A maker of storage equipment, selling through racking dealers, needs a radio-controlled pallet shuttle for deep-lane racks. Warehouses fill these lanes 20 to 40 pallets deep, and forklifts must not drive in. The shuttle runs along one lane under the pallets, lifts one, carries it and sets it down. A forklift moves the shuttle between lanes. It must sense stored pallets and the lane's end. Anyone at either end must be able to stop it without relying on software. Dealers service it with ordinary tools, in dry, dusty halls.

It is a middle-priced product: buyers compare quotes, but a blocked lane costs them more than a cheap part saves. The maker has welding, sheet-metal, machining and assembly bays, and suppliers for castings, mouldings, profiles, gears, plating and electronics.

The rack is given. Its rails have lips 790 mm apart and 60 mm deep, running ledges 113 mm wide, webs 1,016 mm apart, and pallet flanges 175 mm above the ledges. Forklift tines are up to 120 mm wide, at 370 mm centres.

| Need | Target or limit |
|---|---|
| Volume | 150 a year |
| Payload | 1,500 kg, pallet 1,200 mm across the lane, 1,000 mm along it |
| Speed | 1.0 m/s empty, 0.8 m/s laden |
| Lift or lower | 2.5 s at most |
| Raised pallet's clearance over the flange | 15 mm |
| Sag of stored pallets to pass under | 15 mm |
| Length | 1,400 mm at most |
| Gap to each web | 10 mm at least |
| Depth below the ledge | 65 mm at most |
| Mass | 300 kg; battery 15 kg, changed by hand |
| Supply | 48 V; no motor over 1,000 W |
| Work per charge | 8 h, 20 pallets an hour, 20 m each way |
| Laden stop on power failure | 0.8 m |
| Set down off centre | 15 mm, must find the rails itself |
| Contact | stops without shoving the obstacle |
| Dead shuttle, laden | tows out with 500 N |

# The design

**What the lane leaves me**

I measure heights from the lower edge of the rail lips, so the ledge is at 60 mm and the pallet flange at 235. Everything has to live between those lips and a sagging pallet. I put the covers at 210 and let a belly 768 wide hang between the lips, with its underside at 12. That gives 198 mm for the machinery.

The shuttle may weigh about 262 kg, so 1,762 kg rolls when laden, or 441 kg a wheel with the load centred. I choose 120 x 50 polyurethane wheels rated at 550 kg. A 140 wheel would reach to 200 and leave 2.5 mm under the lowered deck sheet, so 120 it is. At 2% rolling resistance the laden shuttle needs 1,762 x 9.81 x 0.02 = 346 N.

**One table or two decks**

One lifting table across the full width would have to bridge the lift gearbox. That gearbox is 120 square on a line at 110, so its top is at 170. Only 38 mm remain under the cover, and the beams I need are 45 deep. Two narrow decks, 740 between centres, avoid this. Each has its beam in the side bay between an inner wall and a side plate. The middle stays free for travel drive, battery and lift drive, in that order along the lane, and the battery can lift straight out.

**Raising 1,500 kg by 45 mm**

Payload and decks weigh 15.1 kN. A ball screw pulling bell cranks could do it, but it would carry the load on its brake for the whole run. I use four rotating cranks with a throw of 22.5 mm instead. Half a turn gives 45 mm, and both ends are dead centres, so a raised pallet asks no torque of the motor.

The worst moment is mid-stroke: 15.1 kN x 0.0225 m = 340 N m. A 750 W servo gives 2.4 N m. Through a 100:1 planetary gearbox and a 13:26 chain, with losses, that is about 400 N m at 15 rpm, or 2 s a stroke.

A second lift motor for the front cranks would need synchronising. Two 10B chains do it mechanically. Each passes 85 N m over a 40.7 mm pitch radius, a pull of 2.1 kN. The front crank housings slide in slots to take up wear, which would otherwise make the front of the deck lag.

Each crank carries a 40 mm track roller, captive in a slot of the deck beam. With 3.8 kN on 9.5 mm of plate, the contact pressure is about 850 MPa, far too much for mild steel, so the beams are 450 HB wear plate. The worst pallet bears only on its outer boards. Then the beam's end, 35.5 deep where it passes over the wheel housing, sees 3.7 kN x 57 mm, or about 105 MPa.

Two 25 mm pins a deck, in PTFE-lined bushes, stop it from rolling sideways. A pallet bearing 51 mm beside the beam puts 7.4 kN x 51 / (2 x 48) = 3.9 kN on a bush, 8 MPa. The lower bushes sit in carriers that float along the lane, so the deck can still lie on both its cranks.

**Running and finding the rails**

A 1,000 W servo gives 3.2 N m. Through 16:1 at 92% it puts 47 N m on the axle and 780 N on the rails, at 1.18 m/s. Laden, 434 N are left to accelerate, 0.25 m/s². I limit laden speed to 0.9 m/s.

Both gearmotors lie across the lane beside their shafts and drive them by chain, since each shaft must reach both sides. Their plates slide in slots to tension the chains. Welded frames are never quite true, so each cross shaft runs in two self-aligning pillow blocks on shims, and turns its stubs through chain couplings.

The wheel's centre lies 51.5 mm outside the nearer bearing, and the bearings are 88.5 apart. The 4.3 kN wheel load therefore becomes 6.8 kN on the outer one. I use a 6306 there and a 6206 inside.

Flanged wheels would scrub on the lips. Four guide rollers with 2 mm of play a side do the steering. Below them the end frames have ramps whose toes stand 19.5 mm inside the lips, so a shuttle set down off centre slides in. The rollers' tapered lower ends finish the centring. Two rubber pads under the floor, 185 mm each side of the middle, grip the forklift's tines.

**How it is made at 150 a year**

No casting or moulding tool pays at this volume. The chassis is laser-cut mild steel, 7.94 mm in the walls and 6.35 in the end frames, located by tabs and welded in a jig. Corner webs join inner wall and side plate next to each wheel, so that crank loads don't twist the plates. Bearing housings are turned with both seats in one pass. The end panels and centre cover are bent 1.9 mm steel; side covers are aluminium to save weight. Corner caps and belly plates are milled from 20 mm bar, and the controller's hood is printed in nylon powder.

**Power, stopping and leads**

A 48 V, 30 Ah lithium iron phosphate pack lifts out by two handles. Tapered pins centre it before its blind plug meets the socket, and a rib stops it from going in reversed.

Current runs through a 60 A fuse and a contactor to two servo drives. Each end's stop button opens a two-channel safety relay. It trips the drives' quick stop by wire, then removes torque and drops the contactor after 1 s. Motor and encoder cables run high along the left side, bus and stop cables low. No cable crosses a moving joint. A rescue socket at each end feeds the brakes from outside. Commands come in by radio. A laser sensor at each end ranges the next stored pallet, and sensors in the corner caps find the lane's end plate.

The stop buttons are red palm-type emergency stops on a yellow ground, because flat 22 mm ones don't stand out and a safety assessor may object to them. Their heads stand 24 mm off the panel. With its edge pressed in, a bumper fixed straight to the panel would reach only 6.5 mm, and an obstacle would meet the heads. A 20 mm square aluminium bar behind each bumper brings that to 26.5, so the heads stay 2.5 mm behind.

**Building and servicing it**

Sensors go on the end frames first, then the faces that hide them. Guide blocks and bearing cartridges follow, then wheels, electrical plates, gearmotors and cross shafts. With the cranks timed at bottom dead centre, the decks drop into their guides, and the track rollers and pins go in through windows in the side plates. The decks are run up and down before the guide blocks are tightened. Covers and battery come last. For service, wheels come off with the side covers removed and the decks raised.

**Against the brief**

- Volume: processes chosen for 150 a year; cost not yet worked out.
- Payload: met statically in the sums above, with the load centred on the pallet. I estimate 130 MPa in the corner webs' welds, to be tested. Their fatigue life at 160 lifts a day must be worked out before release, and the welds enlarged if it is short.
- Speed: met, 1.18 and 0.9 m/s.
- Lift time: met, 2 s at full speed, and about 0.2 s more for starting and stopping.
- Raised clearance: met, 20 mm at the tread bars.
- Sag: met, 19 mm over the handle screws, the highest point.
- Length: met, 1,273 mm over the bumpers.
- Gap to webs: met, 18 mm at the cover screws, 16 with the rollers' play used up.
- Depth below ledge: met, 59 mm at the ramps.
- Mass: about 262 kg by the model, without its leads; to be weighed. Battery met, about 13.5 kg.
- Supply: met, 48 V, motors of 1,000 and 750 W.
- Work per charge: a pallet costs about 14 kJ with losses, so 20 an hour take 78 W. Electronics take up to 60 W. That is 1.1 kWh in 8 h, from 1.44; to be tested.
- Power failure: met by calculation if the brake closes within 0.14 s, which its supplier must confirm. The 4 N m brake gives 4 x 16 / 0.06 = 1,067 N, which stops 1,762 kg from 0.9 m/s in 0.67 m.
- Set down: met, 18 mm; further aside, the side covers' screws catch on a web before the ramps reach the lips.
- Contact: met only at the 0.1 m/s creep, where braking takes 4 mm and the safety edge yields 10; response time is to be tested. Missed at full laden speed, where a quick stop takes 0.3 m. The range sensors must have slowed it by then. They are not safety-rated, so before release each end must also get a safety laser scanner, wired to the safety relay, whose field shortens at creep so that the shuttle still reaches the end plates. Whether one fits under the bumper is still to be checked, and the shuttle must be shown to stop short of an obstacle at full laden speed.
- Stopping from either end: met by wire within reach of the shuttle's own buttons. Missed deep in the lane, where only the radio reaches it, through software. It needs a safety-rated radio stop that opens the safety relay directly.
- Dust and service: ball bearings are sealed and the controller has a gasketed hood; chains and upward-looking sensors lie open, to be tested in dust. Hex keys, spanners, circlip pliers and a bearing puller are the tools.
- Towing: about 346 N plus the drag of the travel motor, which may take 154 N, to be tested.

One more hazard stays open. The cranks have no mechanical stop, so lift position rests on the encoder and two switches. If these fail, a raised pallet can run past top dead centre and sink, so the cranks must get end stops. The model still lacks these, the radio stop and the safety laser scanners.

design.py (build123d, millimetres) builds the pieces and their assembly, and ends with product, the parts list, where each made piece names the folder of its shop programs. Its other words: bodies: what moves as one, the first standing still; joins: how the copies of a body hold; joints: a tree, each at 0 in the pose drawn; lifts_off: kept on by its weight, or free to be pulled out; stops: copies that meet at the end of a range; loops: pins that close a linkage; couples: gears, screws, belts and cables; cables: drawn only; order: each copy with the way it comes from, and how far; show: about six seconds of the product at work; stands: false if it is held, hung or bolted down; mounted: what a wall, door or bench holds; comes_out: pulls right out; along: threaded on before the wire is fixed; carries: the load of its use; yearly: how many are made in a year; spec: the ratings, loads, sizes and flows of such a product; drives: what moves each axis; tools: tool points with their payload. Part 1 of 5:

FILE: design.py
"""Two-way pallet shuttle, 1,500 kg. x across the lane, y along it, z up; end A faces -y, and end B is end A turned half round."""
import math

from build123d import *


# ---------------------------------------------------------------- body
WIDTH, LENGTH, BELLY_W, PANEL_W, COVER_W = 976, 1200, 768, 594, 560
BOTTOM, BAND, TOP = 12, 74, 210  # heights of the belly's underside, of the upper band's underside and of the covers
FACE_T, CORNER_R, BELLY_R, EDGE_R, SEAM = 20, 45, 8, 4, 0.3
FACE_Y = LENGTH / 2
FRAME_Y = FACE_Y - FACE_T
SKIN_T, SKIN_R, COVER_HEM, COVER_HEM_R = 1.9, 3.2, 16, 1.9
COVER_SCREWS = [(x, y) for y in (-569, 569) for x in (-256, 0, 256)]
SLOT_X, SLOT_Y, SLOT_L, SLOT_W = 80, 571, 73, 11  # the pallet sensors look up through these
GUARD_T, GUARD_INSET, GUARD_ARC, GUARD_FOOT, ARCH_W, ARCH_TOP, ARCH_R = 1.52, 0.5, 62, 76, 132, 152, 45  # side covers

# ---------------------------------------------------------------- end face, as (x, z)
BUTTON_Z, BUTTON_X, BUTTON_PITCH, BUTTON_HOLE = 171.5, -251.5, 47.5, 22.2
BUTTONS = [(BUTTON_X + k * BUTTON_PITCH, BUTTON_Z) for k in range(4)]
BEZEL_L, BEZEL_H, BEZEL_T, BEZEL_WINDOW = 117, 46, 1.9, (58, 18)
BEZEL_SCREWS = [(-48, 0), (48, 0)]
DISC_AT, DISC_D, DISC_T, DISC_SCREWS = (240, 169.5), 62, 1.21, [(-27, 0), (27, 0)]
OVAL_AT, OVAL_L, OVAL_H, OVAL_DEEP, OVAL_BEVEL, OVAL_T = (379, 168), 104, 54, 3.5, 1.5, 2
OVAL_SCREWS = [(-45, 0), (45, 0)]
RADIO_AT, RADIO_WINDOW, RADIO_WINDOW_R, RADIO_SCREWS, RADIO_LEAD = (379, 162), (76, 34), 8, [(-27, 0), (27, 0)], (366, 154)
UPPER_EYE, UPPER_WINDOW = (464.5, 148), (37, 15)
SLIT_Z, SLIT, SLIT_DEEP = 160, (UPPER_WINDOW[0], 3), 5  # over each upper window; it ends blind
LOWER_EYE, LOWER_WINDOW = (453, 89.5), (46, 18)
PANEL_EYE, PANEL_WINDOW, WINDOW_R = (227, 87), (42, 16), 3.5
EYE_SCREWS, EYE_DEEP, EYE_SEAT = [(-12.5, 0), (12.5, 0)], 17, 15
BUMPER_Z, BUMPER_L, BUMPER_D, BUMPER_RAIL_W, BUMPER_RAIL_H, BUMPER_RAIL_T, BUMPER_LEAD_X = 118, 956, 20, 21, 6.5, 2.5, 190
BUMPER_BAR = 20  # this square bar brings the bumper out, so that the stop buttons' heads stay behind its edge when that is pressed in
BUMPER_Y = FACE_Y + BUMPER_BAR
STOP_HEAD, STOP_GROUND = (32, 24), (60, 1)  # diameter, and height over the panel
BUMPER_PANEL_XS, BUMPER_CAP_XS = (-240, -80, 80, 240), (330, 460)  # screws under the safety edge
POCKET_X, POCKET_Z, POCKET_L, POCKET_H, POCKET_DEEP, POCKET_PITCH = 290, 34.5, 72, 22, 10, 36
BELLY_SCREWS = [(s * POCKET_X + e * POCKET_PITCH / 2, POCKET_Z) for s in (-1, 1) for e in (-1, 1)]
TOWS, TOW_D, TOW_DEEP, RESCUE_AT = [(-172, 43), (172, 43)], 23.4, 3, (137, 45)
RESCUE_CAP_THREAD, RESCUE_THREAD, RESCUE_BACK = 6, 13, 10  # behind the bright cap, the socket that lifts the brakes of a dead shuttle
NAME_Z, NAME_L, NAME_H, NAME_T = 47.5, 193, 36, 1.21
NAME_SCREWS = [(x, z) for x in (-88.5, 88.5) for z in (-9, 9)]
CAP_SCREWS, PANEL_POSTS = [(312, 92), (312, 152), (420, 118)], [(-280, 150), (280, 150), (-130, 95), (130, 95)]
BRACKET_T, BRACKET_W, BRACKET_LEG, BRACKET_HOLES, BRACKET_DROP = 1.9, 42, 28, (-14, 14), 19
UP_EYE_X, UP_EYE_Z, BRACKET_REACH = 64, 186, FRAME_Y + BRACKET_T - SLOT_Y  # the left pallet sensor looks straight up
SLANT, SLANT_Z, SLANT_REACH = 45, 168, 31  # the right one looks up and ahead, and stops the creep 170 before the deck meets a pallet
LASER_SIZE, LASER_TILT, LASER_NOSE, LASER_SHELF = (58, 32, 43), 6, 24, 153  # tilted up, it ranges a stored pallet's centre block from 2 m to 0.6 m
SOCKET_D, SOCKET_L, SOCKET_HOLE, LEAD_HOLE, EDGE_HOLE = 8, 14, 9, 12, 16  # M8 sockets; a lead's plug is 10 across and passes each hole
NODE_AT, NODE_SIZE, NODE_SCREWS, PORT_H, PORT_PITCH = (-174, -540), (112, 42, 26), [(-64, 10), (64, 10)], 6, 13  # on the floor
TRUNK_XS, TRUNK_L = (-10, -30), 8

# ---------------------------------------------------------------- chassis
FLOOR_T, PLATE_T, FRAME_T, LEDGE_T, MEMBER_T, MEMBER_R, MEMBER_FLANGE = 2.66, 7.94, 6.35, 4.76, 3.42, 3.5, 45
FLOOR_Z, INSIDE_Y, SIDE_X, UNDER_COVER = BOTTOM + FLOOR_T, FRAME_Y - FRAME_T, BELLY_W / 2 - PLATE_T, TOP - SKIN_T
WALL_X, SIDE_TOP, FRAME_SHOULDER, LEDGE_W, LEDGE_D = 258, 195, 190, 546, 40
TAB_L, TAB_PLAY, TAB_YS, TAB_Z = 40, 0.4, (-400, 0, 400), 70
FLOOR_LAP, RAMP_TOE, RAMP_FOOT, RAMP_ANGLE = 3, (375.5, 1), 20, 33
MOTOR_X, MOTOR_PLATE_T, BULKHEAD_TOP, BULKHEAD_LOW, BULKHEAD_STEP, SHAFT_WAY = 80, 9.53, 198, 80, 126, 80
BULKHEAD_X = MOTOR_X + MOTOR_PLATE_T
ADJUST, TAKE_UP, DRIVER_WAY = 8, 3, 14  # a slot that tensions a chain, how far its middle lies beyond a new chain's screw, and the way for the driver
LUG_SIZE, LUG_REACH, JACK_GAP, JACK_L = (28, 26), 17, 4, 30  # a lug and its jack screw
RIB_YS, RIB_ZS = (-374, 0, 374), (100, 140)
WEB_Y, WEB_T, WEB_TOP, WEB_HOLE = 401, 6.35, 157, 64  # a web between each crank and its wheel, up to the upper screws of their housings
WEB_DIP, WEB_DIP_R = 15, 60  # the driver for a cap's upper screw passes over it here
SERVICE_AT, SERVICE_SIZE, SERVICE_SCREWS = (193, 94), (352, 132), [(y, z) for y in (-100, 100) for z in (-58, 56)]
GUIDE_WINDOW_AT, GUIDE_WINDOW, CRANK_WINDOW = (160, 105), (250, 76), (64, 110)
BOSS_D, BOSS_H, BOSS_THREAD, SPIGOT_D, SPIGOT_L = 12, FACE_T - SKIN_T, 11, 8, 2.2
LANE_PITCH, LANE_Z, UPPER_LANE_Z, LEAD_D = 4, 127, 143, 3.5  # where the sensor leads run behind an end frame
NODE_PORTS = [(PORT_PITCH * (k % 4 + 0.5), LANE_PITCH * (k - 3.5)) for k in range(8)]  # staggered, so that each lies under its lane
LOOM_XS, LOOM_W, LOOM_L, LOOM_TIE, TIE_STRAP = (160, -35), 20, 50, 17, (3.6, 1.2)  # a finger to which those leads are tied
LOOM_Z, SIDE_WAY, SIDE_HOLE = BUMPER_Z - LEAD_D / 2 - FRAME_T, (552, LANE_Z), 20
MOTOR_WAY, SIGNAL_WAY, BATTERY_WAY, GROMMET_HOLE = (188, 168), (196, 50), (121, 41), 30
SWITCH_WAY, SWITCH_HOLE, RESCUE_WAY = (240, 184), 16, (-BATTERY_WAY[0], BATTERY_WAY[1])
CLIP_BORE, CLIP_D, CLIP_W, CLIP_TAB, CLIP_REACH = 8, 11, 12, 1.6, 12  # P-clips hold the on/off loom along the left wall and across end B
WALL_CLIP_YS, FRAME_CLIP_XS, FRAME_CLIP_Z = (-490, -410, -330, -190, -110, 30, 110, 190, 300, 410, 500), (-200, -70, 80, 220), 125
FLOOR_LANE_X, FLOOR_CLIP_YS, FLOOR_CLIP, FLOOR_CLIP_ROOM = 160, (490, 400, 320, 180), (25, 20, 2), (14, 5)  # leads on the floor pass under the shafts in these clips
LINK_LANE_XS, LINK_CLIP_YS, SHELF_GAP = (-140, -180), (155, 260, 365), 7  # two more lanes, for the leads between power plate and control plate
PEDESTAL_CLIP_YS = (-35, 35)  # the down switch's lead passes under the lift shaft on its pedestal
BUZZER_AT, BUZZER_L = (40, -545), 32  # it sounds through the floor, between the forklift's tines
PAD_X, PAD_SIZE = 185, (120, 900, 3)

# ---------------------------------------------------------------- bearing cartridges, z inward from the mouth
BEARING_BORE, BEARING_D, BEARING_W, BIG_BEARING_D, BIG_BEARING_W = 30, 62, 16, 72, 19  # 6206 and 6306
JOURNAL_D, SEAT_PLAY, SLIP, END_FLOAT = BEARING_BORE + 0.01, 0.02, 0.03, 0.3  # the turning inner rings sit on k6, the outer rings slide in H7; keyed hubs slip on
BORE_GROOVE, BIG_BORE_GROOVE, SHAFT_GROOVE = (65, 2.15), (75, 2.65), (28.6, 1.6)  # DIN 472 and DIN 471
COLLAR_D, STUB_D, SPACER_D, WAIST_D, LEAD_IN = 37, 28, 38.1, 29.8, 1
HOUSING_D, HOUSING_L, FLANGE_D, FLANGE_T, FLANGE_PCD, LIP_D, BEARING_ZS = 78, 80, 118, 14, 102, 54, (7, 60)  # a crank runs in two 6206
FLANGE_SCREWS = [(FLANGE_PCD / 2 * math.cos(math.radians(a)), FLANGE_PCD / 2 * math.sin(math.radians(a))) for a in (25, 155, 205, 335)]
WHEEL_SPIGOT, WHEEL_BARREL, WHEEL_FLANGE, WHEEL_PCD, WHEEL_BEARING_ZS = (84, 34), (74, 116), (118, 8), 102, (7, 97)  # a wheel in a located 6306 and a floating 6206
JOURNAL_END, WHEEL_JOURNAL_END = BEARING_ZS[1] + BEARING_W, WHEEL_BEARING_ZS[1] + BEARING_W
KEY, SHORT_KEY, BIG_KEY, KEY_SINK, BIG_KEY_SINK, HUB_KEYWAY = (8, 7, 32), (8, 7, 28), (10, 8, 50), 4, 5, 3.3  # DIN 6885

# ---------------------------------------------------------------- cross shafts
# Each runs in two self-aligning pillow blocks of its own, shimmed into line, and turns its two stubs through chain couplings, which take 1 degree and 0.25 of offset.
PILLOW = dict(high=47.6, length=110, width=48, foot=13, body=28, bolts=80, thread=20, seat=72, ring=46.1, short=17.5, long=25.4)  # UCPA207
CHAIN_40 = dict(pitch=12.7, roller=7.92, inner=7.95, pin=3.97, length=31, height=12, plate=1.5, tooth=7, row=14.4)
COUPLING_X, COUPLING_TEETH, COUPLING_HUB, COUPLING_L, COUPLING_GAP = 165, 16, 50, 36, CHAIN_40["row"] - CHAIN_40["tooth"]  # size 4016
STUB_X, CROSS_HALF = COUPLING_X + COUPLING_GAP / 2, COUPLING_X - COUPLING_GAP / 2
OPEN_KEYWAY, COUPLING_KEY = (*KEY[:2], KEY[2] + 2 * KEY[0]), KEY[2] / 2 - KEY[0] / 2  # runs out at a shaft's end; its middle lies this far in
CROSS_D, CROSS_SEAT_D, SPROCKET_X, SPROCKET_L = 38.1, 35, 73, 50
PILLOW_XS = (SPROCKET_X - PILLOW["short"], -100)
CROSS_SHOULDERS, CROSS_NECK, CROSS_KEY = (PILLOW_XS[0] - PILLOW["long"], PILLOW_XS[1] + PILLOW["long"]), CROSS_HALF - COUPLING_L, SPROCKET_X + SPROCKET_L / 2
PILLOW_BOLTS = [(x, s * PILLOW["bolts"] / 2) for x in PILLOW_XS for s in (-1, 1)]
PEDESTAL_END, PEDESTAL_W, PEDESTAL_T, PEDESTAL_R, SHIM_T, PILLOW_HOLE, DRAIN_D = -126, 132, 4.76, 5.5, 1.52, 16, 30

# ---------------------------------------------------------------- travel
RAIL_X, RAIL_LEDGE, RAIL_WEB, RAIL_TOP, RAIL_OUT, RAIL_T, RAIL_FROM, RAIL_TO, STOP_T, STOP_H = 395, 60, 508, 235, 578, 3, -770, 1230, 5, 252
RAIL_HOLE, RAIL_HOLE_Z, RAIL_PITCH, RAIL_SQUARE, RAIL_SQUARES = 11, 32, 50, 12, [(843, 177), (898, 177)]
WHEEL_D, WHEEL_W, WHEEL_Y, WHEEL_X, HUB_D, HUB_L, WASHER_D, WASHER_T = 120, 50, 450, 402, 100, 42, 42, 7.5
HUB_BOSS, HUB_RECESS, HUB_WEB, WHEEL_THREAD = 52, 84, 16, 16
AXLE_Z, WHEEL_MOUTH = RAIL_LEDGE + WHEEL_D / 2, BELLY_W / 2 + WHEEL_FLANGE[1]
WHEEL_SHOULDER = WHEEL_MOUTH - WHEEL_X
WHEEL_SEAT, WHEEL_SEAT_D = HUB_L - 0.5, BEARING_BORE - SLIP
ROLLER_D, ROLLER_W, ROLLER_Y, ROLLER_Z, BLOCK_Z, BLOCK_H, BLOCK_W, BLOCK_PITCH = 62, 24, 525, 29, 56, 26, 64, 42
RAIL_PLAY = 2  # on each side, for the rack's gauge and for setting the shuttle in
ROLLER_PROUD, ROLLER_TAPER = 6, 5  # the rollers stand out beyond the end frames' ramps, and their tapered lower ends finish what the ramps begin
ROLLER_X, RAMP_CREST = RAIL_X - RAIL_PLAY - ROLLER_D / 2, RAIL_X - RAIL_PLAY - ROLLER_PROUD
CHAIN_10B = dict(pitch=15.875, roller=10.16, inner=9.65, over=13.28, pin=5.08, length=19.6, height=14.73, plate=1.6, tooth=9.1)
CHAIN_12B = dict(pitch=19.05, roller=12.07, inner=11.68, over=15.62, pin=5.72, length=22.7, height=16.13, plate=1.8, tooth=11.1)
TEETH, TIE_PITCHES, TRAVEL_TEETH, TRAVEL_LINKS = 16, 42, 17, 30
TRAVEL_CENTRES = (TRAVEL_LINKS - TRAVEL_TEETH) / 2 * CHAIN_10B["pitch"]
TRAVEL_MOTOR_Y, TRAVEL_CHAIN_X = TRAVEL_CENTRES - WHEEL_Y, SPROCKET_X + SPROCKET_L - CHAIN_10B["tooth"] / 2
# clamps: the screws that lock a motor plate, as (y, z) from its shaft and clear of its chain; slide: the way along y that tightens the chain
TRAVEL_GEAR = dict(size=90, length=105, motor=175, pilot=70, pcd=100, screw=8, shaft=22, key=6, chain=CHAIN_10B, pinion=30, slide=1, clamps=[(-5, -80), (30, -80), (-36, 64), (36, 64)])
LIFT_GEAR = dict(size=120, length=145, motor=150, pilot=90, pcd=135, screw=10, shaft=32, key=10, chain=CHAIN_12B, pinion=45, slide=-1, clamps=[(-20, -70), (20, -70), (-44, 74), (44, 74)])
SERVO_SIZE, CLAMP_EDGE = 80, 12

# ---------------------------------------------------------------- lift
STROKE, CRANK_Z, CRANK_D, CRANK_T, CRANK_FACE = 45, 110, 75, 24, 105
THROW, CRANK_Y, CRANK_MOUTH = STROKE / 2, TIE_PITCHES * CHAIN_10B["pitch"] / 2, WALL_X - FLANGE_T
OVERRUN = 2  # degrees that the cranks may run past either dead centre
TIE_SHOULDER, TIE_SEAT, TIE_KEY = -7.5, 32, -22.5
TIE_X = CRANK_MOUTH + TIE_SHOULDER - CHAIN_10B["tooth"] / 2
FOLLOWER_BORE, FOLLOWER_D, FOLLOWER_W, FOLLOWER_RING, FOLLOWER_L = 17, 40, 20, 22, 21  # NUTR17
STUD_D, STUD_L, STUD_THREAD, STUD_AF, STUD_HEAD, RELIEF_D, RELIEF_W = 16, 17.5, 20, 22, 4, 13.7, 3  # the crank pin, M16 x 1.5
BEAM_X = CRANK_MOUTH + CRANK_FACE + FOLLOWER_L / 2
LIFT_TEETH, LIFT_LINKS, LIFT_CENTRES, FLAG_R = (26, 13), 36, 152, 60
LIFT_MOTOR_Y, LIFT_CHAIN_X = CRANK_Y - LIFT_CENTRES, SPROCKET_X + SPROCKET_L - CHAIN_12B["tooth"] / 2
LIFT_JACK, TIE_JACK = (LIFT_MOTOR_Y + LIFT_GEAR["size"] / 2, CRANK_Z + 30), (HOUSING_D / 2 - CRANK_Y, CRANK_Z)  # where the jack screws bear, as (y, z)
GUIDE_X, GUIDE_Y, GUIDE_Z, GUIDE_H, GUIDE_W, GUIDE_FOOT, GUIDE_NECK, GUIDE_NOSE = 324, 200, 90, 70, 100, 16, 44, 26
GUIDE_SCREWS = [(y, z) for y in (-40, 40) for z in (12, 44)]
PIN_D, PIN_L, PIN_PLAY, PIN_PRESS, PIN_TIP, BUSH_D, BUSH_L, GUIDE_BOSS_D, GUIDE_BOSS_H = 25, 160, 0.03, 0.04, 2, 28, 20, 40, 30  # the pins are ground to 25 f7
BUSH_PRESS = 0.04  # a wrapped bush to ISO 3547 is this much larger than its H7 seat
# Each lower bush sits in a carrier that fits its block across the lane and floats along it: the guides hold a deck against roll, and leave it free to lie on both its cranks.
CARRIER, CARRIER_R, CARRIER_PLAY, CARRIER_FLOAT = (36, 38, 22), 12, 0.06, 0.5
CARRIER_POCKET, CARRIER_POCKET_R = (CARRIER[0], CARRIER[1] + 2 * CARRIER_FLOAT, CARRIER[2] + END_FLOAT), CARRIER_R - 1
KEEPER_T, KEEPER_TAIL, KEEPER_SCREWS = 3.42, 46, [(-36, -12), (-36, 12)]

# ---------------------------------------------------------------- decks
DECK_X, DECK_W, DECK_L, TREAD_T, TREAD_TOP = 370, 164, 1144, 3.04, 209
CELL, BAR_PITCH, BAR_LS, BAR_W, BAR_H = 38, 11, (40, 18), 4, 1.2  # five-bar pattern, embossed instead of rolled
TREAD_SCREWS = [(i * CELL, j * CELL) for i in (-1, 1) for j in (-14, -8, 0, 8, 14)]
CHANNEL_T, CHANNEL_R, CHANNEL_H = 3.42, 3.5, 44  # raised, the skirts still reach below the covers
SKIRT_OUT, OUTER_SKIRT_H = 7, 50  # the outer skirt passes outside the wheels in one unbroken edge, so no gap opens for a finger
CHANNEL_X, CHANNEL_W, CHANNEL_TOP = DECK_X + SKIRT_OUT / 2, DECK_W + SKIRT_OUT, TREAD_TOP - TREAD_T
UNDER_DECK, SKIRT_Z = CHANNEL_TOP - CHANNEL_T, CHANNEL_TOP - CHANNEL_H
DECK_RIB_YS, LAP, RIB_WAY = [s * (y - CHANNEL_T / 2) for y in (GUIDE_Y - GUIDE_BOSS_D / 2, DECK_L / 2) for s in (-1, 1)], 20, 9  # the inner two are half-lapped with the beam
BEAM_L, BEAM_T, BEAM_H, HAUNCH_Y, LEG_W, LEG_FOOT = 1000, 9.53, 45, 250, 120, 52  # as long as the pallet
BEAM_RELIEF = 5  # lowered, the beam's ends stand this far over the wheel housings
BEAM_END_Z = AXLE_Z + WHEEL_SPIGOT[0] / 2 + BEAM_RELIEF
TRACK_L, TRACK_PLAY = 88 + ADJUST, 0.1

# ---------------------------------------------------------------- battery
HATCH_X, HATCH_Y, HATCH_L, HATCH_W, HATCH_T, HATCH_BEVEL = 29, -151, 408, 240, 3.04, 2
HATCH_RIM, HATCH_SEAM_R, HATCH_SEAM_W, HATCH_SEAM_DEEP = 9, 3, 1.6, 0.8  # the seam between the hatch and its rim is a groove
HATCH_SEAM = (HATCH_L - 2 * HATCH_RIM, HATCH_W - 2 * HATCH_RIM)
HANDLE_X, HANDLE_Y, HANDLE_SIZE, HANDLE_CUP = 123.5, -17, (77, 104), (58, 84, 12)
HANDLE_SCREWS = [(x, y) for x in (-33.5, 33.5) for y in (-46, 46)]
LID_SCREWS = [(x, y) for x in (-176, 176) for y in (-80, 0, 80)]
HATCH_SCREWS = [(HATCH_X + x, HATCH_Y + y) for x in (-170, 170) for y in (-142, 142)]
CASE_L, CASE_W, CASE_H, CASE_T, CASE_FLANGE, CASE_GAP, BAY_W = 376, 200, 150, 1.9, 24, 1.5, 210
CELLS_X, CELLS_SIZE, CELLS_SCREWS = 30, (270, 184, 126), [(x, y) for x in (-110, 110) for y in (-70, 70)]
PLUG_X, PLUG_SCREWS, POLES = -BATTERY_WAY[0] - HATCH_X, [(0, -32), (0, 32)], (-7, 7)
SOCKET_H, SOCKET_SCREWS = 18, [(-30, 0), (30, 0)]
FEET = [(x, y) for x in (-100, 160) for y in (-80, 80)]  # set down, the battery stands on these and not on its plug
RIB_KEY, RIB_KEY_Y = (10, 146, 6.35), 50  # the wrong way round, this rib stops the battery on top of the cover
LOCATORS, LOCATOR_D, LOCATOR_L, LOCATOR_TIP, LOCATOR_TAPER = [(-128, -70), (-128, 70)], 15.875, 87, 5, 18  # these pins centre it to 0.6 before its plug is reached
SLEEVE_D, SLEEVE_H, SLEEVE_SPIGOT, SLEEVE_BORE, SLEEVE_DEEP, SLEEVE_MOUTH = 25, 52, 22, 17, 44, 1.5

# ---------------------------------------------------------------- electrics
SHELF_X, SHELF_L, SHELF_W, SHELF_T, POWER_Y, CONTROL_Y = -72, 284, 124, 1.9, 63, 466
SHELF_SCREWS = [(x, y) for x in (-132, 132) for y in (-52, 52)]
SHELF_Z = FLOOR_Z + BOSS_H + SHELF_T
EAR, EAR_T = 10, 3
FUSE, CONTACTOR, DRIVE, CONVERTER, RELAY = (28, 70, 30), (50, 60, 60), (44, 92, 100), (50, 92, 32), (45, 92, 60)
FUSE_X, CONTACTOR_X, DRIVE_XS, CONVERTER_X, RELAY_X = -160, -105, (-35, 25), -170, -110
RELEASE, RELEASE_X = (18, 66, 48), 60
RESISTOR, RESISTOR_AT = (40, 110, 26), (160, 70)
BOARD_AT, BOARD_L, BOARD_W, BOARD_T, STANDOFF_D, STANDOFF_L = (-5, CONTROL_Y), 120, 80, 1.6, 4.2, 12
STANDOFF_H = STANDOFF_L - SHELF_T
BOARD_HOLES = [(x, y) for x in (-55, 0, 55) for y in (-35, 35)]
BOARD_PLUGS = dict(supply=(-42, 32), end_b=(-22, 32), relay=(22, 32), edges=(42, 32), end_a=(-40, -32), drives=(-16, -32), down=(16, -32), up=(36, -32))
HOOD, HOOD_WALL, HOOD_R, HOOD_LUG, HOOD_HOLE, CONTROL_LEAD_D = (136, 96, 34), 2.5, 6, (14, 12, 5), 16, 5  # the board's plugs pass the holes
HOOD_SCREWS = [(x, s * (HOOD[1] + HOOD_LUG[1]) / 2) for x in (-40, 40) for s in (-1, 1)]
GASKET_T, GASKET_W, GASKET_ROOM = 3, 4, 2

# ---------------------------------------------------------------- standard screws
PITCH = {2.5: 0.45, 3: 0.5, 4: 0.7, 5: 0.8, 6: 1, 8: 1.25, 10: 1.5, 12: 1.75, 14: 2, 16: 1.5, 22: 1}
CORE = {2.5: 2.05, 3: 2.5, 4: 3.3, 5: 4.2, 6: 5, 8: 6.8, 10: 8.5, 12: 10.2, 16: 14.5, 22: 21}
THREAD_DEPTH = {2.5: 6, 3: 8, 4: 9, 5: 11, 6: 12}  # blind, in aluminium
CLEAR = {2.5: 2.9, 3: 3.4, 4: 4.5, 5: 5.5, 6: 6.6, 8: 9, 10: 11}
CAP_HEAD = {3: (5.5, 2.5), 4: (7, 3), 5: (8.5, 4), 6: (10, 5), 8: (13, 6), 10: (16, 8), 14: (21, 12)}
BUTTON_HEAD = {2.5: (4.7, 1.4, 1.5), 3: (5.7, 1.65, 2), 4: (7.6, 2.2, 2.5), 5: (9.5, 2.75, 3), 8: (14, 4.4, 5)}
CLINCH, CLINCH_BODY = {2.5: 4.2, 3: 4.2, 4: 5.4, 5: 6.4}, {2.5: (6.3, 1.5), 3: (6.3, 1.5), 4: (7.9, 2), 5: (8.7, 2)}  # self-clinching nuts: hole and body
SUNK_KEY, SUNK_HEAD = {3: 2, 4: 2.5, 8: 5, 10: 6}, 2.24
UP, DOWN = (Align.CENTER, Align.CENTER, Align.MIN), (Align.CENTER, Align.CENTER, Align.MAX)


def about(centre, points):
    return [(centre[0] + x, centre[1] + y) for x, y in points]


def mirrored(points):
    return [(s * x, y) for s in (1, -1) for x, y in points]


def bolt_square(pcd):
    return [(x * pcd / math.sqrt(8), y * pcd / math.sqrt(8)) for x in (-1, 1) for y in (-1, 1)]


def ear_holes(x, y, size):
    return [(x, y + s * (size[1] + EAR) / 2) for s in (-1, 1)]


def corners(sketch, *points):
    return [sketch.vertices().sort_by_distance((*p, 0))[0] for p in points]


def rims(part, *circles):
    """The round edges of a turned piece at these (diameter, z)."""
    return [e for e in part.edges().filter_by(GeomType.CIRCLE) if any(abs(2 * e.radius - d) < 0.001 and abs(e.arc_center.Z - z) < 0.001 for d, z in circles)]


def blind_thread(d, depth):
    """A tapped hole, drilled two pitches deeper."""
    Hole(d / 2, depth)
    Hole(CORE[d] / 2, depth + 2 * PITCH[d])


def countersunk(d):
    CounterSinkHole(CLEAR[d] / 2, SUNK_HEAD * d / 2, counter_sink_angle=90)


def step(d, z0, z1, mode=Mode.ADD):
    with Locations((0, 0, z0)):
        Cylinder(d / 2, z1 - z0, align=UP, mode=mode)


def keyway(d, z, key=KEY, sink=KEY_SINK, way=1):
    """A keyway on the +x side of a shaft along z, or with way -1 on the other."""
    with BuildSketch(Plane((way * (d / 2 - sink), 0, z), x_dir=(0, 0, 1), z_dir=(way, 0, 0))) as outline:
        SlotOverall(key[2], key[0])
    extrude(outline.sketch, amount=2 * sink, mode=Mode.SUBTRACT)


def hex_socket(af, z, depth):
    with BuildSketch(Plane.XY.offset(z)) as outline:
        RegularPolygon(af / 2, 6, major_radius=False)
    extrude(outline.sketch, amount=-depth, mode=Mode.SUBTRACT)


def angle_section(leg, drop, t, r, tilt=0):
    """One bend, its outside corner at the origin: a leg along +x, raised by tilt, and one along -y."""
    tip, under = Vector(leg, 0).rotate(Axis.Z, tilt), Vector(leg, -t).rotate(Axis.Z, tilt)
    inside = (t, -t * math.tan(math.radians(45 - tilt / 2)))
    with BuildSketch() as section:
        Polygon((0, 0), (0, -drop), (t, -drop), inside, (under.X, under.Y), (tip.X, tip.Y), align=None)
        fillet(corners(section, inside), r)
        fillet(corners(section, (0, 0)), r + t)
    return section.sketch


def channel_section(w, h, t, r, right_h=None):
    """Two bends: the web's outside on y = 0, the flanges along -y; the right one may have a height of its own."""
    right_h = right_h or h
    with BuildSketch() as section:
        Polygon((-w / 2, 0), (-w / 2, -h), (t - w / 2, -h), (t - w / 2, -t), (w / 2 - t, -t), (w / 2 - t, -right_h), (w / 2, -right_h), (w / 2, 0), align=None)
        fillet(corners(section, *mirrored([(w / 2 - t, -t)])), r)
        fillet(corners(section, *mirrored([(w / 2, 0)])), r + t)
    return section.sketch


# ================================================================ welded chassis
FACE_EYES = mirrored([UPPER_EYE, LOWER_EYE, PANEL_EYE])
NODE_BOSSES = [(s * x, s * y) for s in (1, -1) for x, y in about(NODE_AT, NODE_SCREWS)]
FLOOR_BOSSES = [*about((SHELF_X, POWER_Y), SHELF_SCREWS), *about((SHELF_X, CONTROL_Y), SHELF_SCREWS), *about((HATCH_X + PLUG_X, HATCH_Y), SOCKET_SCREWS),
                *NODE_BOSSES, *ear_holes(*RESISTOR_AT, RESISTOR)]
FRAME_WINDOWS = [((184, 163), (150, 52)), ((0, 73), (200, 64)), *[(place, (80, 40)) for place in mirrored([(205, 45)])]]
BRACKET_SEATS = [(-UP_EYE_X, UP_EYE_Z), (UP_EYE_X, SLANT_Z), (0, LASER_SHELF)]
MOTORS = [((TRAVEL_MOTOR_Y, AXLE_Z), TRAVEL_GEAR), ((LIFT_MOTOR_Y, CRANK_Z), LIFT_GEAR)]


def clamp_slots(motor, gear):
    return about((motor[0] + gear["slide"] * TAKE_UP, motor[1]), gear["clamps"])


DRIVER_WAYS = [slot for motor in MOTORS for slot in clamp_slots(*motor)]  # in line with the motor plates' screws


def make_floor():
    with BuildPart() as floor:
        with BuildSketch():
            Rectangle(2 * (SIDE_X + FLOOR_LAP), 2 * INSIDE_Y)
            with Locations(mirrored([(WALL_X + PLATE_T / 2, y) for y in TAB_YS])):
                Rectangle(PLATE_T + TAB_PLAY, TAB_L + TAB_PLAY, mode=Mode.SUBTRACT)  # locate the inner walls
        extrude(amount=FLOOR_T)
        with Locations(FLOOR_BOSSES + about((HATCH_X, HATCH_Y), LOCATORS)):
            Hole(SPIGOT_D / 2 + 0.1)
        with Locations(about((0, -WHEEL_Y), PILLOW_BOLTS) + about((0, CRANK_Y), PILLOW_BOLTS)):
            Hole(DRAIN_D / 2)  # the pillow blocks' screws go in here, and water runs out
        with Locations([(s * BUZZER_AT[0], s * BUZZER_AT[1]) for s in (1, -1)]):
            Hole(BUTTON_HOLE / 2)
    return floor.part


def make_side_plate():
    with BuildPart() as plate:
        with BuildSketch():
            with Locations((0, (FLOOR_Z + SIDE_TOP) / 2)):
                Rectangle(2 * INSIDE_Y, SIDE_TOP - FLOOR_Z)
            with Locations(mirrored([(ROLLER_Y, ROLLER_Z + ROLLER_W / 2)])):
                RectangleRounded(BLOCK_W + 2, ROLLER_W + 6, 4, mode=Mode.SUBTRACT)  # the guide rollers look out here
            with Locations(mirrored([GUIDE_WINDOW_AT])):
                RectangleRounded(*GUIDE_WINDOW, 30, mode=Mode.SUBTRACT)  # the guide blocks' screws are reached through these
            with Locations(mirrored([(CRANK_Y, CRANK_Z)])):
                RectangleRounded(*CRANK_WINDOW, 6, mode=Mode.SUBTRACT)  # the track rollers, their pins and the crank housings' screws go in through these
            with Locations([(y, z) for y, z in DRIVER_WAYS if z < CRANK_Z]):
                SlotCenterToCenter(ADJUST, DRIVER_WAY, mode=Mode.SUBTRACT)
            with Locations([(y, z + DRIVER_WAY / 2) for y, z in DRIVER_WAYS if z > CRANK_Z]):
                RectangleRounded(ADJUST + DRIVER_WAY, 2 * DRIVER_WAY, 6, mode=Mode.SUBTRACT)
            with Locations(mirrored([SIDE_WAY])):
                Circle(SIDE_HOLE / 2, mode=Mode.SUBTRACT)  # leads of the corner sensors
            with Locations([(y, SIDE_TOP) for y in DECK_RIB_YS]):
                Rectangle(RIB_WAY, 2 * (SIDE_TOP - SKIRT_Z + 3), mode=Mode.SUBTRACT)  # the deck's ribs rise and sink in these
        extrude(amount=PLATE_T)
        for seat in mirrored([(WHEEL_Y, AXLE_Z)]):
            with Locations(seat):
                Hole(WHEEL_SPIGOT[0] / 2 + 0.2)
            with Locations(about(seat, bolt_square(WHEEL_PCD))):
                Hole(8 / 2)
        with Locations(mirrored(about(SERVICE_AT, SERVICE_SCREWS))):
            Hole(4 / 2)
        with Locations(mirrored([(ROLLER_Y + s * BLOCK_PITCH / 2, BLOCK_Z + BLOCK_H / 2) for s in (-1, 1)])):
            Hole(CLEAR[8] / 2)
    return plate.part


def make_inner_wall():
    driven, idler, screws = (CRANK_Y, CRANK_Z), (-CRANK_Y - TAKE_UP, CRANK_Z), [(y, z) for z, y in FLANGE_SCREWS]
    with BuildPart() as wall:
        with BuildSketch():
            with Locations((0, (FLOOR_Z + UNDER_COVER) / 2)):
                Rectangle(2 * INSIDE_Y, UNDER_COVER - FLOOR_Z)
            with Locations(mirrored([(INSIDE_Y, UNDER_COVER)])):
                RectangleRounded(120, 190, 12, mode=Mode.SUBTRACT)  # way for buttons and leads
            with Locations([(y, FLOOR_Z) for y in TAB_YS]):
                Rectangle(TAB_L, 2 * (FLOOR_T - TAB_PLAY))
            with Locations(mirrored([(INSIDE_Y, TAB_Z)])):
                Rectangle(2 * (FRAME_T - TAB_PLAY), TAB_L)
            with Locations((0, 130)):
                RectangleRounded(240, 100, 30, mode=Mode.SUBTRACT)
            with Locations(mirrored([(150, 48)])):
                SlotOverall(170, 38, mode=Mode.SUBTRACT)
            with Locations(mirrored([(WHEEL_Y, AXLE_Z - 10)])):
                RectangleRounded(76, 110, 30, mode=Mode.SUBTRACT)  # the drive axle passes here
            with Locations(DRIVER_WAYS):
                SlotCenterToCenter(ADJUST, DRIVER_WAY, mode=Mode.SUBTRACT)
            with Locations(idler):  # the idler crank slides away from the driven one: that takes up the tie chain's wear, and with it the lag
                SlotCenterToCenter(ADJUST, HOUSING_D + 0.4, mode=Mode.SUBTRACT)
            with Locations(about(idler, screws)):
                SlotCenterToCenter(ADJUST, CLEAR[8], mode=Mode.SUBTRACT)
        extrude(amount=PLATE_T)
        with Locations(driven):
            Hole(HOUSING_D / 2 + 0.2)
        with Locations(about(driven, screws)):
            Hole(CLEAR[8] / 2)
        with Locations(mirrored(about((GUIDE_Y, GUIDE_Z), GUIDE_SCREWS))):
            Hole(8 / 2)
        with Locations([(y, SWITCH_WAY[1] + CLIP_REACH) for y in WALL_CLIP_YS]):
            Hole(4 / 2)
    return wall.part


def make_end_frame():
    side, top, (toe_x, toe_z) = WIDTH / 2 - 4, UNDER_COVER - LEDGE_T, RAMP_TOE
    ramp = [(toe_x - RAMP_FOOT - BOTTOM + toe_z, BOTTOM), (toe_x - RAMP_FOOT, toe_z), RAMP_TOE, (RAMP_CREST, toe_z + (RAMP_CREST - toe_x) / math.tan(math.radians(RAMP_ANGLE)))]
    half = [*ramp, (RAMP_CREST, BAND + 2), (side, BAND + 2), (side, FRAME_SHOULDER - 24), (side - 14, FRAME_SHOULDER), (LEDGE_W / 2 + 2, FRAME_SHOULDER), (LEDGE_W / 2 + 2, top)]
    with BuildPart() as frame:
        with BuildSketch() as outline:
            Polygon(*half, *[(-x, z) for x, z in reversed(half)], align=None)
            fillet(corners(outline, *mirrored(ramp)), 2)
            with Locations((-UP_EYE_X, top)):
                RectangleRounded(BRACKET_W + 6, 2 * (top - UP_EYE_Z + 5), 3, mode=Mode.SUBTRACT)
                RectangleRounded(LEAD_HOLE + 2, 2 * (top - UPPER_LANE_Z - 10), 5, mode=Mode.SUBTRACT)  # room for the left pallet sensor's plug
            with Locations((0, LASER_SHELF + LASER_SIZE[1] / 2 + 1)):
                RectangleRounded(LASER_SIZE[0] + 4, LASER_SIZE[1] + 6, 2, mode=Mode.SUBTRACT)
            for place, size in FRAME_WINDOWS:
                with Locations(place):
                    RectangleRounded(*size, 12, mode=Mode.SUBTRACT)  # saves weight
            with Locations(mirrored([(WALL_X + PLATE_T / 2, TAB_Z)])):
                Rectangle(PLATE_T + TAB_PLAY, TAB_L + TAB_PLAY, mode=Mode.SUBTRACT)
        extrude(amount=FRAME_T)
        with Locations(*BUTTONS, RESCUE_AT):
            Hole(13)
        with Locations(*FACE_EYES, RADIO_LEAD):
            Hole(LEAD_HOLE / 2)
        with Locations((BUMPER_LEAD_X, BUMPER_Z)):
            Hole(EDGE_HOLE / 2)
        with Locations(mirrored(CAP_SCREWS)):
            Hole(CLEAR[6] / 2)
        with Locations(PANEL_POSTS):
            Hole(CLEAR[5] / 2)
        with Locations(*[p for eye in FACE_EYES for p in about(eye, EYE_SCREWS)], *about(RADIO_AT, RADIO_SCREWS)):
            Hole(3 / 2)
        with Locations([(x + dx, z - BRACKET_DROP) for x, z in BRACKET_SEATS for dx in BRACKET_HOLES] + [(x, FRAME_CLIP_Z - CLIP_REACH) for x in FRAME_CLIP_XS]):
            Hole(4 / 2)
        with Locations(BELLY_SCREWS):
            Hole(6 / 2)
    return frame.part


WEB_W = SIDE_X - WALL_X - PLATE_T


def make_corner_web():  # takes a crank's load from the inner wall to its wheel, so that neither plate twists
    with BuildPart() as web:
        with BuildSketch() as outline:
            Rectangle(WEB_W, WEB_TOP - FLOOR_Z)
            chamfer(outline.vertices().group_by(Axis.Y)[0], 8)  # clears the floor's welds
            with Locations((0, (WEB_TOP - FLOOR_Z) / 2 - WEB_DIP + WEB_DIP_R)):
                Circle(WEB_DIP_R, mode=Mode.SUBTRACT)
        extrude(amount=WEB_T)
        Hole(WEB_HOLE / 2)
    return web.part


def make_loom_finger():
    with BuildPart() as finger:
        with BuildSketch() as outline:
            Rectangle(LOOM_W, LOOM_L, align=(Align.CENTER, Align.MIN))
            fillet(outline.vertices().group_by(Axis.Y)[-1], 5)
        extrude(amount=FRAME_T)
        with Locations((0, LOOM_TIE)):
            Hole(7 / 2)
    return finger.part


def make_cover_ledge():
    with BuildPart() as ledge:
        with BuildSketch():
            with Locations((0, LEDGE_D / 2)):
                Rectangle(LEDGE_W, LEDGE_D)
            with Locations(mirrored([(SLOT_X, 0)])):
                RectangleRounded(SLOT_L + 2, 2 * (FRAME_Y - SLOT_Y + 17), 3, mode=Mode.SUBTRACT)
        extrude(amount=LEDGE_T)
        with Locations([(x, FRAME_Y + y) for x, y in COVER_SCREWS[:3]]):
            Hole(CLINCH[5] / 2)
    return ledge.part


def make_cross_member():  # wall of the battery bay
    with BuildPart() as member:
        with BuildSketch(Plane.YZ):
            add(angle_section(MEMBER_FLANGE, UNDER_COVER - FLOOR_Z, MEMBER_T, MEMBER_R))
        extrude(amount=WALL_X, both=True)
        with BuildSketch(Plane.XZ):
            with Locations(mirrored([(TIE_X, CRANK_Z - UNDER_COVER)])):
                RectangleRounded(28, 116, 5)  # the tie chains pass here
            with Locations(mirrored([(x, z - UNDER_COVER) for x, z in (MOTOR_WAY, SIGNAL_WAY, BATTERY_WAY)])):
                Circle(GROMMET_HOLE / 2)
            with Locations(mirrored([(SWITCH_WAY[0], SWITCH_WAY[1] - UNDER_COVER)])):
                Circle(SWITCH_HOLE / 2)
        extrude(amount=-MEMBER_T, mode=Mode.SUBTRACT)
        with Locations(mirrored([(x, y - HATCH_Y - BAY_W / 2) for x, y in HATCH_SCREWS[1::2]])):
            Hole(CLINCH[5] / 2, MEMBER_T)
    return member.part


def bulkhead(top_edge, motor, gear):
    """A spine from the battery bay to an end frame, under these corners. The gearmotor drops into it on its plate, which slides in slots to tension the chain."""
    with BuildPart() as plate:
        with BuildSketch() as outline:
            Polygon((top_edge[0][0], FLOOR_Z), (top_edge[-1][0], FLOOR_Z), *reversed(top_edge), align=None)
            fillet(corners(outline, *top_edge[1:-1]), 8)
            with Locations((motor[0] + gear["slide"] * TAKE_UP, BULKHEAD_TOP)):
                SlotCenterToCenter(2 * (BULKHEAD_TOP - motor[1]), gear["shaft"] + ADJUST + 12, rotation=90, mode=Mode.SUBTRACT)
            with Locations(clamp_slots(motor, gear)):
                SlotCenterToCenter(ADJUST, CLEAR[10], mode=Mode.SUBTRACT)
        extrude(amount=PLATE_T)
    return plate.part


SWITCHES = [(CRANK_Y - FLAG_R, CRANK_Z), (CRANK_Y + FLAG_R, CRANK_Z)]


def make_travel_bulkhead():
    tower = TRAVEL_MOTOR_Y - 54
    return bulkhead([(-INSIDE_Y, BULKHEAD_LOW), (tower, BULKHEAD_LOW), (tower, BULKHEAD_TOP), (HATCH_Y - BAY_W / 2 - MEMBER_T, BULKHEAD_TOP)], *MOTORS[0])


def make_lift_bulkhead():
    near, far, last = LIFT_MOTOR_Y - 68, LIFT_MOTOR_Y + 78, SWITCHES[1][0] + 16
    top_edge = [(HATCH_Y + BAY_W / 2 + MEMBER_T, BULKHEAD_LOW), (near - 40, BULKHEAD_LOW), (near, BULKHEAD_TOP), (far, BULKHEAD_TOP), (far, BULKHEAD_STEP),
                (last, BULKHEAD_STEP), (last, BULKHEAD_LOW), (INSIDE_Y, BULKHEAD_LOW)]
    with BuildPart() as plate:
        add(bulkhead(top_edge, *MOTORS[1]))
        with BuildSketch():
            with Locations((CRANK_Y, BULKHEAD_STEP)):
                SlotCenterToCenter(2 * (BULKHEAD_STEP - CRANK_Z), SHAFT_WAY, rotation=90)
        extrude(amount=PLATE_T, mode=Mode.SUBTRACT)
        with Locations(SWITCHES):
            Hole(12 / 2)  # M12 x 1
    return plate.part


def motor_plate(gear):
    """The gearbox is screwed to it on the bench; the countersunk heads face the bulkhead."""
    half, ((left, low), (right, _), *_, (_, high)) = gear["size"] / 2 + 2, gear["clamps"]
    with BuildPart() as plate:
        with BuildSketch():
            with Locations((0, -half)):
                RectangleRounded(2 * half, half + high + CLAMP_EDGE, 6, align=(Align.CENTER, Align.MIN))
            with Locations(((left + right) / 2, 0)):
                RectangleRounded(right - left + 2 * CLAMP_EDGE, CLAMP_EDGE - low, 6, align=(Align.CENTER, Align.MAX))
        extrude(amount=MOTOR_PLATE_T)
        Hole(gear["pilot"] / 2 + 0.15)
        with Locations(gear["clamps"]):
            Hole(10 / 2)
        with Locations([(x, y, MOTOR_PLATE_T) for x, y in bolt_square(gear["pcd"])]):
            countersunk(gear["screw"])
    return plate.part


def make_travel_motor_plate():
    return motor_plate(TRAVEL_GEAR)


def make_lift_motor_plate():
    return motor_plate(LIFT_GEAR)


def make_jack_lug():  # its screw's axis is z, and it is welded on along its edge at -x
    with BuildPart() as lug:
        with BuildSketch() as outline:
            with Locations((-LUG_REACH, 0)):
                Rectangle(*LUG_SIZE, align=(Align.MIN, Align.CENTER))
            fillet(outline.vertices().group_by(Axis.X)[-1], 8)
        extrude(amount=MOTOR_PLATE_T)
        Hole(8 / 2)
    return lug.part


def pedestal(shaft_z):
    """Carries the two pillow blocks of a cross shaft; its top lies on z = 0."""
    with BuildPart() as channel:
        with BuildSketch(Plane.YZ.offset(PEDESTAL_END)):
            add(channel_section(PEDESTAL_W, shaft_z - PILLOW["high"] - SHIM_T - FLOOR_Z, PEDESTAL_T, PEDESTAL_R))
        extrude(amount=BULKHEAD_X - PEDESTAL_END)
        with Locations(PILLOW_BOLTS):
            Hole(PILLOW_HOLE / 2, PEDESTAL_T)
    return channel.part


def make_travel_pedestal():
    return pedestal(AXLE_Z)


def make_lift_pedestal():
    return pedestal(CRANK_Z)


def make_pillow_shim():  # a thicker or thinner one brings the cross shaft level with its stubs
    with BuildPart() as shim:
        with BuildSketch():
            RectangleRounded(PILLOW["width"], PILLOW["length"], 4)
        extrude(amount=SHIM_T)
        with GridLocations(0, PILLOW["bolts"], 1, 2):
            Hole(PILLOW_HOLE / 2)
    return shim.part


GUARD_X = WIDTH / 2 - GUARD_INSET
RIB_L = GUARD_X - GUARD_T - BELLY_W / 2


def make_side_rib():  # carries the side cover
    with BuildPart() as rib:
        with BuildSketch():
            Polygon((0, RIB_ZS[0] - 20), (RIB_L, RIB_ZS[0] - 10), (RIB_L, RIB_ZS[1] + 10), (0, RIB_ZS[1] + 10), align=None)
            with Locations((RIB_L / 2 - 6, sum(RIB_ZS) / 2 - 2)):
                SlotOverall(60, 36, mode=Mode.SUBTRACT)
        extrude(amount=PLATE_T)
        with Locations([Location((RIB_L, z, PLATE_T / 2), (0, 90, 0)) for z in RIB_ZS]):
            blind_thread(4, 10)
    return rib.part


def make_panel_post():
    with BuildPart() as boss:
        step(BOSS_D, 0, BOSS_H)
        chamfer(rims(boss, (BOSS_D, BOSS_H)), 0.5)
        with Locations((0, 0, BOSS_H)):
            blind_thread(5, BOSS_THREAD)
    return boss.part


def make_floor_boss():
    with BuildPart() as boss:
        add(make_panel_post())
        step(SPIGOT_D, -SPIGOT_L, 0)  # finds its place in the floor
    return boss.part


def make_battery_pin():
    with BuildPart() as pin:
        step(SPIGOT_D, -SPIGOT_L, 0)
        step(LOCATOR_D, 0, LOCATOR_L - LOCATOR_TAPER)
        with Locations((0, 0, LOCATOR_L)):
            Cone(LOCATOR_D / 2, LOCATOR_TIP / 2, LOCATOR_TAPER, align=DOWN)
    return pin.part

def make_fork_pad():  # grips the forklift's tines
    with BuildPart() as pad:
        with BuildSketch():
            RectangleRounded(*PAD_SIZE[:2], 15)
        extrude(amount=PAD_SIZE[2])
    return pad.part


# ================================================================ covers and end faces
def make_centre_cover():
    with BuildPart() as cover:
        with BuildSketch(Plane.XZ):
            add(channel_section(COVER_W, COVER_HEM, SKIN_T, COVER_HEM_R))
        extrude(amount=FRAME_Y - SEAM, both=True)
        with BuildSketch():
            with Locations((HATCH_X, HATCH_Y)):
                RectangleRounded(CASE_L + 2 * CASE_GAP, CASE_W + 2 * CASE_GAP, 2)
            with Locations((HATCH_X - CASE_L / 2, HATCH_Y + RIB_KEY_Y)):
                RectangleRounded(2 * (RIB_KEY[0] + CASE_GAP), RIB_KEY[2] + 2 * CASE_GAP, 1)  # for the battery's rib, under its lid
            with Locations(mirrored([(SLOT_X, -SLOT_Y), (SLOT_X, SLOT_Y)])):
                RectangleRounded(SLOT_L, SLOT_W, 3)
        extrude(amount=-SKIN_T, mode=Mode.SUBTRACT)
        with Locations(COVER_SCREWS + HATCH_SCREWS):
            Hole(CLEAR[5] / 2, SKIN_T)
    return cover.part


PANEL_NUTS = {4: about((0, BUTTON_Z), BEZEL_SCREWS), 2.5: about(DISC_AT, DISC_SCREWS), 3: [(x, BUMPER_Z) for x in BUMPER_PANEL_XS]}


def make_end_panel():
    """Its face lies on z = 0, the top flange points to -z."""
    with BuildPart() as panel:
        with BuildSketch(Plane((0, TOP, 0), x_dir=(0, 0, -1), z_dir=(1, 0, 0))):
            add(angle_section(FACE_T, TOP - BAND - SEAM, SKIN_T, SKIN_R))
        extrude(amount=PANEL_W / 2, both=True)
        with BuildSketch():
            with Locations(BUTTONS):
                Circle(BUTTON_HOLE / 2)
            with Locations((0, BUTTON_Z)):
                RectangleRounded(BEZEL_WINDOW[0] + 4, BEZEL_WINDOW[1] + 4, 2)
            with Locations(mirrored([PANEL_EYE])):
                RectangleRounded(*PANEL_WINDOW, WINDOW_R)
            with Locations((BUMPER_LEAD_X, BUMPER_Z)):
                Circle(LEAD_HOLE / 2)
        extrude(amount=-SKIN_T, mode=Mode.SUBTRACT)
        for d, holes in PANEL_NUTS.items():
            with Locations(holes):
                Hole(CLINCH[d] / 2, SKIN_T)
    return panel.part


def cap_outline(side):
    inner, outer = side * (PANEL_W / 2 + SEAM), side * WIDTH / 2
    with BuildSketch() as outline:
        with Locations(((inner + outer) / 2, (BAND + SEAM + TOP) / 2)):
            Rectangle(abs(outer - inner), TOP - BAND - SEAM)
        fillet(corners(outline, (outer, TOP)), CORNER_R)
    return outline.sketch


def cap(side):
    """A corner cap, its back on z = 0; side is 1 on the right and -1 on the left."""
    with BuildPart() as body:
        extrude(cap_outline(side), amount=FACE_T)
        face_edges = body.edges().group_by(Axis.Z)[-1]
        fillet([e for e in face_edges if e.center().Y > BAND + 1 and abs(e.center().X) > PANEL_W / 2 + 1], EDGE_R)
        with BuildSketch():
            for (x, z), size in ((UPPER_EYE, UPPER_WINDOW), (LOWER_EYE, LOWER_WINDOW)):
                with Locations((side * x, z)):
                    RectangleRounded(*size, WINDOW_R)
        extrude(amount=FACE_T, mode=Mode.SUBTRACT)
        with BuildSketch(Plane.XY.offset(FACE_T)):
            with Locations((side * UPPER_EYE[0], SLIT_Z)):
                SlotOverall(*SLIT)
        extrude(amount=-SLIT_DEEP, mode=Mode.SUBTRACT)
        with Locations([(side * x, BUMPER_Z, FACE_T) for x in BUMPER_CAP_XS]):
            blind_thread(3, THREAD_DEPTH[3])
        with Locations([Location((side * x, z, 0), (180, 0, 0)) for x, z in CAP_SCREWS]):
            blind_thread(6, THREAD_DEPTH[6])
    return body.part


def make_plain_cap():
    return cap(-1)


def make_radio_cap():
    with BuildPart() as body:
        add(cap(1))
        with BuildSketch(Plane.XY.offset(FACE_T)):
            with Locations(OVAL_AT):
                SlotOverall(OVAL_L, OVAL_H)
        extrude(amount=-OVAL_DEEP, mode=Mode.SUBTRACT)
        chamfer(body.faces().sort_by(Axis.Z)[-1].inner_wires().sort_by(SortBy.LENGTH)[-1].edges(), OVAL_BEVEL)
        with BuildSketch():
            with Locations(RADIO_AT):
                RectangleRounded(*RADIO_WINDOW, RADIO_WINDOW_R)
        extrude(amount=FACE_T, mode=Mode.SUBTRACT)
        with Locations([(x, z, FACE_T - OVAL_DEEP) for x, z in about(OVAL_AT, OVAL_SCREWS)]):
            blind_thread(2.5, THREAD_DEPTH[2.5])
    return body.part


def belly_outline():
    with BuildSketch() as outline:
        with Locations((0, (BOTTOM + BAND) / 2)):
            Rectangle(BELLY_W, BAND - BOTTOM)
        fillet(outline.vertices().group_by(Axis.Y)[0], BELLY_R)
    return outline.sketch


def make_belly_plate():
    with BuildPart() as plate:
        extrude(belly_outline(), amount=FACE_T)
        with BuildSketch(Plane.XY.offset(FACE_T)):
            with Locations(mirrored([(POCKET_X, POCKET_Z)])):
                SlotOverall(POCKET_L, POCKET_H)
        extrude(amount=-POCKET_DEEP, mode=Mode.SUBTRACT)
        with Locations(BELLY_SCREWS):
            Hole(CLEAR[6] / 2)
        with Locations([(x, z, FACE_T) for x, z in TOWS]):
            CounterBoreHole(16 / 2, TOW_D / 2, TOW_DEEP)  # M16 x 1.5 for a towing eye
        with Locations(RESCUE_AT):
            Hole(22 / 2)  # M22 x 1
        with Locations([(x, z, FACE_T) for x, z in about((0, NAME_Z), NAME_SCREWS)]):
            blind_thread(4, THREAD_DEPTH[4])
    return plate.part


def make_side_cover():  # follows the caps' outline
    r, centre = CORNER_R - GUARD_INSET, Vector(WIDTH / 2 - CORNER_R, TOP - CORNER_R)
    with BuildPart() as cover:
        with BuildSketch(Plane.XZ):
            with BuildLine():
                outer, inner = CenterArc(centre, r, 0, GUARD_ARC), CenterArc(centre, r - GUARD_T, 0, GUARD_ARC)
                Line(outer @ 1, inner @ 1)
                Polyline(outer @ 0, (GUARD_X, GUARD_FOOT), (GUARD_X - GUARD_T, GUARD_FOOT), inner @ 0)
            make_face()
        extrude(amount=FRAME_Y - SEAM, both=True)
        with BuildSketch(Plane.YZ.offset(GUARD_X)):
            with Locations(mirrored([(WHEEL_Y, GUARD_FOOT)])):
                RectangleRounded(ARCH_W, 2 * (ARCH_TOP - GUARD_FOOT), ARCH_R)
            with Locations([(y, z) for y in RIB_YS for z in RIB_ZS]):
                Circle(CLEAR[4] / 2)
        extrude(amount=-GUARD_T, mode=Mode.SUBTRACT)
    return cover.part


def make_service_cover():
    with BuildPart() as cover:
        with BuildSketch():
            RectangleRounded(*SERVICE_SIZE, 6)
        extrude(amount=GUARD_T)
        with Locations(SERVICE_SCREWS):
            Hole(CLEAR[4] / 2)
    return cover.part


def bumper_section():
    wall, lip, w, h = 1.5, 4, BUMPER_RAIL_W / 2, BUMPER_RAIL_H
    half = [(w, 0), (w, h), (w - lip, h), (w - lip, h - wall), (w - wall, h - wall), (w - wall, BUMPER_RAIL_T)]
    return half + [(-y, z) for y, z in reversed(half)]


def make_bumper_bar():
    with BuildPart() as bar:
        Box(BUMPER_L, BUMPER_BAR, BUMPER_BAR, align=UP)
        with Locations([(x, 0) for x in BUMPER_XS]):
            Hole(CLEAR[3] / 2)
        with Locations((BUMPER_LEAD_X, 0)):
            Hole(LEAD_HOLE / 2)
    return bar.part


def make_bumper_rail():
    with BuildPart() as rail:
        with BuildSketch(Plane.YZ):
            Polygon(*bumper_section(), align=None)
        extrude(amount=BUMPER_L / 2, both=True)
        with Locations([(x, 0, BUMPER_RAIL_T) for x in BUMPER_XS]):
            countersunk(3)
        with Locations((BUMPER_LEAD_X, 0)):
            Hole(LEAD_HOLE / 2)
    return rail.part


BUMPER_XS = [*BUMPER_PANEL_XS, *[s * x for s in (1, -1) for x in BUMPER_CAP_XS]]


def make_safety_edge():
    with BuildPart() as edge:
        with BuildSketch(Plane.XY.offset(BUMPER_RAIL_H)):
            SlotOverall(BUMPER_L, BUMPER_D)
            split(bisect_by=Plane.XZ)
        revolve(axis=Axis((0, 0, BUMPER_RAIL_H), (1, 0, 0)))
        split(bisect_by=Plane.XY.offset(BUMPER_RAIL_H))
        with Locations((0, 0, BUMPER_RAIL_T)):
            Box(BUMPER_L - BUMPER_D, BUMPER_RAIL_W - 3, 2.5, align=UP)  # its foot grips in the rail
            Box(BUMPER_L - BUMPER_D, BUMPER_RAIL_W - 8.4, BUMPER_RAIL_H - BUMPER_RAIL_T, align=UP)
    return edge.part


def make_bezel():
    with BuildPart() as bezel:
        with BuildSketch():
            SlotOverall(BEZEL_L, BEZEL_H)
            RectangleRounded(*BEZEL_WINDOW, 1, mode=Mode.SUBTRACT)
        extrude(amount=BEZEL_T)
        with Locations(BEZEL_SCREWS):
            Hole(CLEAR[4] / 2)
    return bezel.part


def make_number_disc():
    with BuildPart() as disc:
        step(DISC_D, 0, DISC_T)
        with Locations(DISC_SCREWS):
            Hole(CLEAR[2.5] / 2)
    return disc.part


def nameplate_outline():
    with BuildSketch() as outline:
        RectangleRounded(NAME_L, NAME_H, 3)
    return outline.sketch


def make_nameplate():
    with BuildPart() as plate:
        extrude(nameplate_outline(), amount=NAME_T)
        with Locations(NAME_SCREWS):
            Hole(CLEAR[4] / 2)
    return plate.part


def make_oval_cover():
    with BuildPart() as cover:
        with BuildSketch():
            SlotOverall(OVAL_L - 0.6, OVAL_H - 0.6)
        extrude(amount=OVAL_T)
        with Locations(OVAL_SCREWS):
            Hole(CLEAR[2.5] / 2)
    return cover.part


def sensor_bracket(tilt, reach, socket=True):
    """Its upright lies on y = 0; its shelf rises by tilt, and carries a sensor at this reach from the bend."""
    seat = Rot(tilt, 0, 0) * Pos(0, reach)
    with BuildPart() as bracket:
        with BuildSketch(Plane.YZ):
            add(angle_section(reach + 9, BRACKET_LEG, BRACKET_T, BRACKET_T, tilt))
        extrude(amount=BRACKET_W / 2, both=True)
        if socket:
            with Locations(seat):
                Hole(SOCKET_HOLE / 2, BRACKET_T)
        with Locations([seat * Pos(screw) for screw in EYE_SCREWS]):
            Hole(CLINCH[3] / 2, BRACKET_T)
        with Locations([Location((x, 0, -BRACKET_DROP), (90, 0, 0)) for x in BRACKET_HOLES]):
            Hole(CLEAR[4] / 2, BRACKET_T)
    return bracket.part


def make_sensor_bracket():
    return sensor_bracket(0, BRACKET_REACH)


def make_slant_bracket():
    return sensor_bracket(SLANT, SLANT_REACH)


def make_laser_bracket():
    return sensor_bracket(-LASER_TILT, BRACKET_REACH, socket=False)
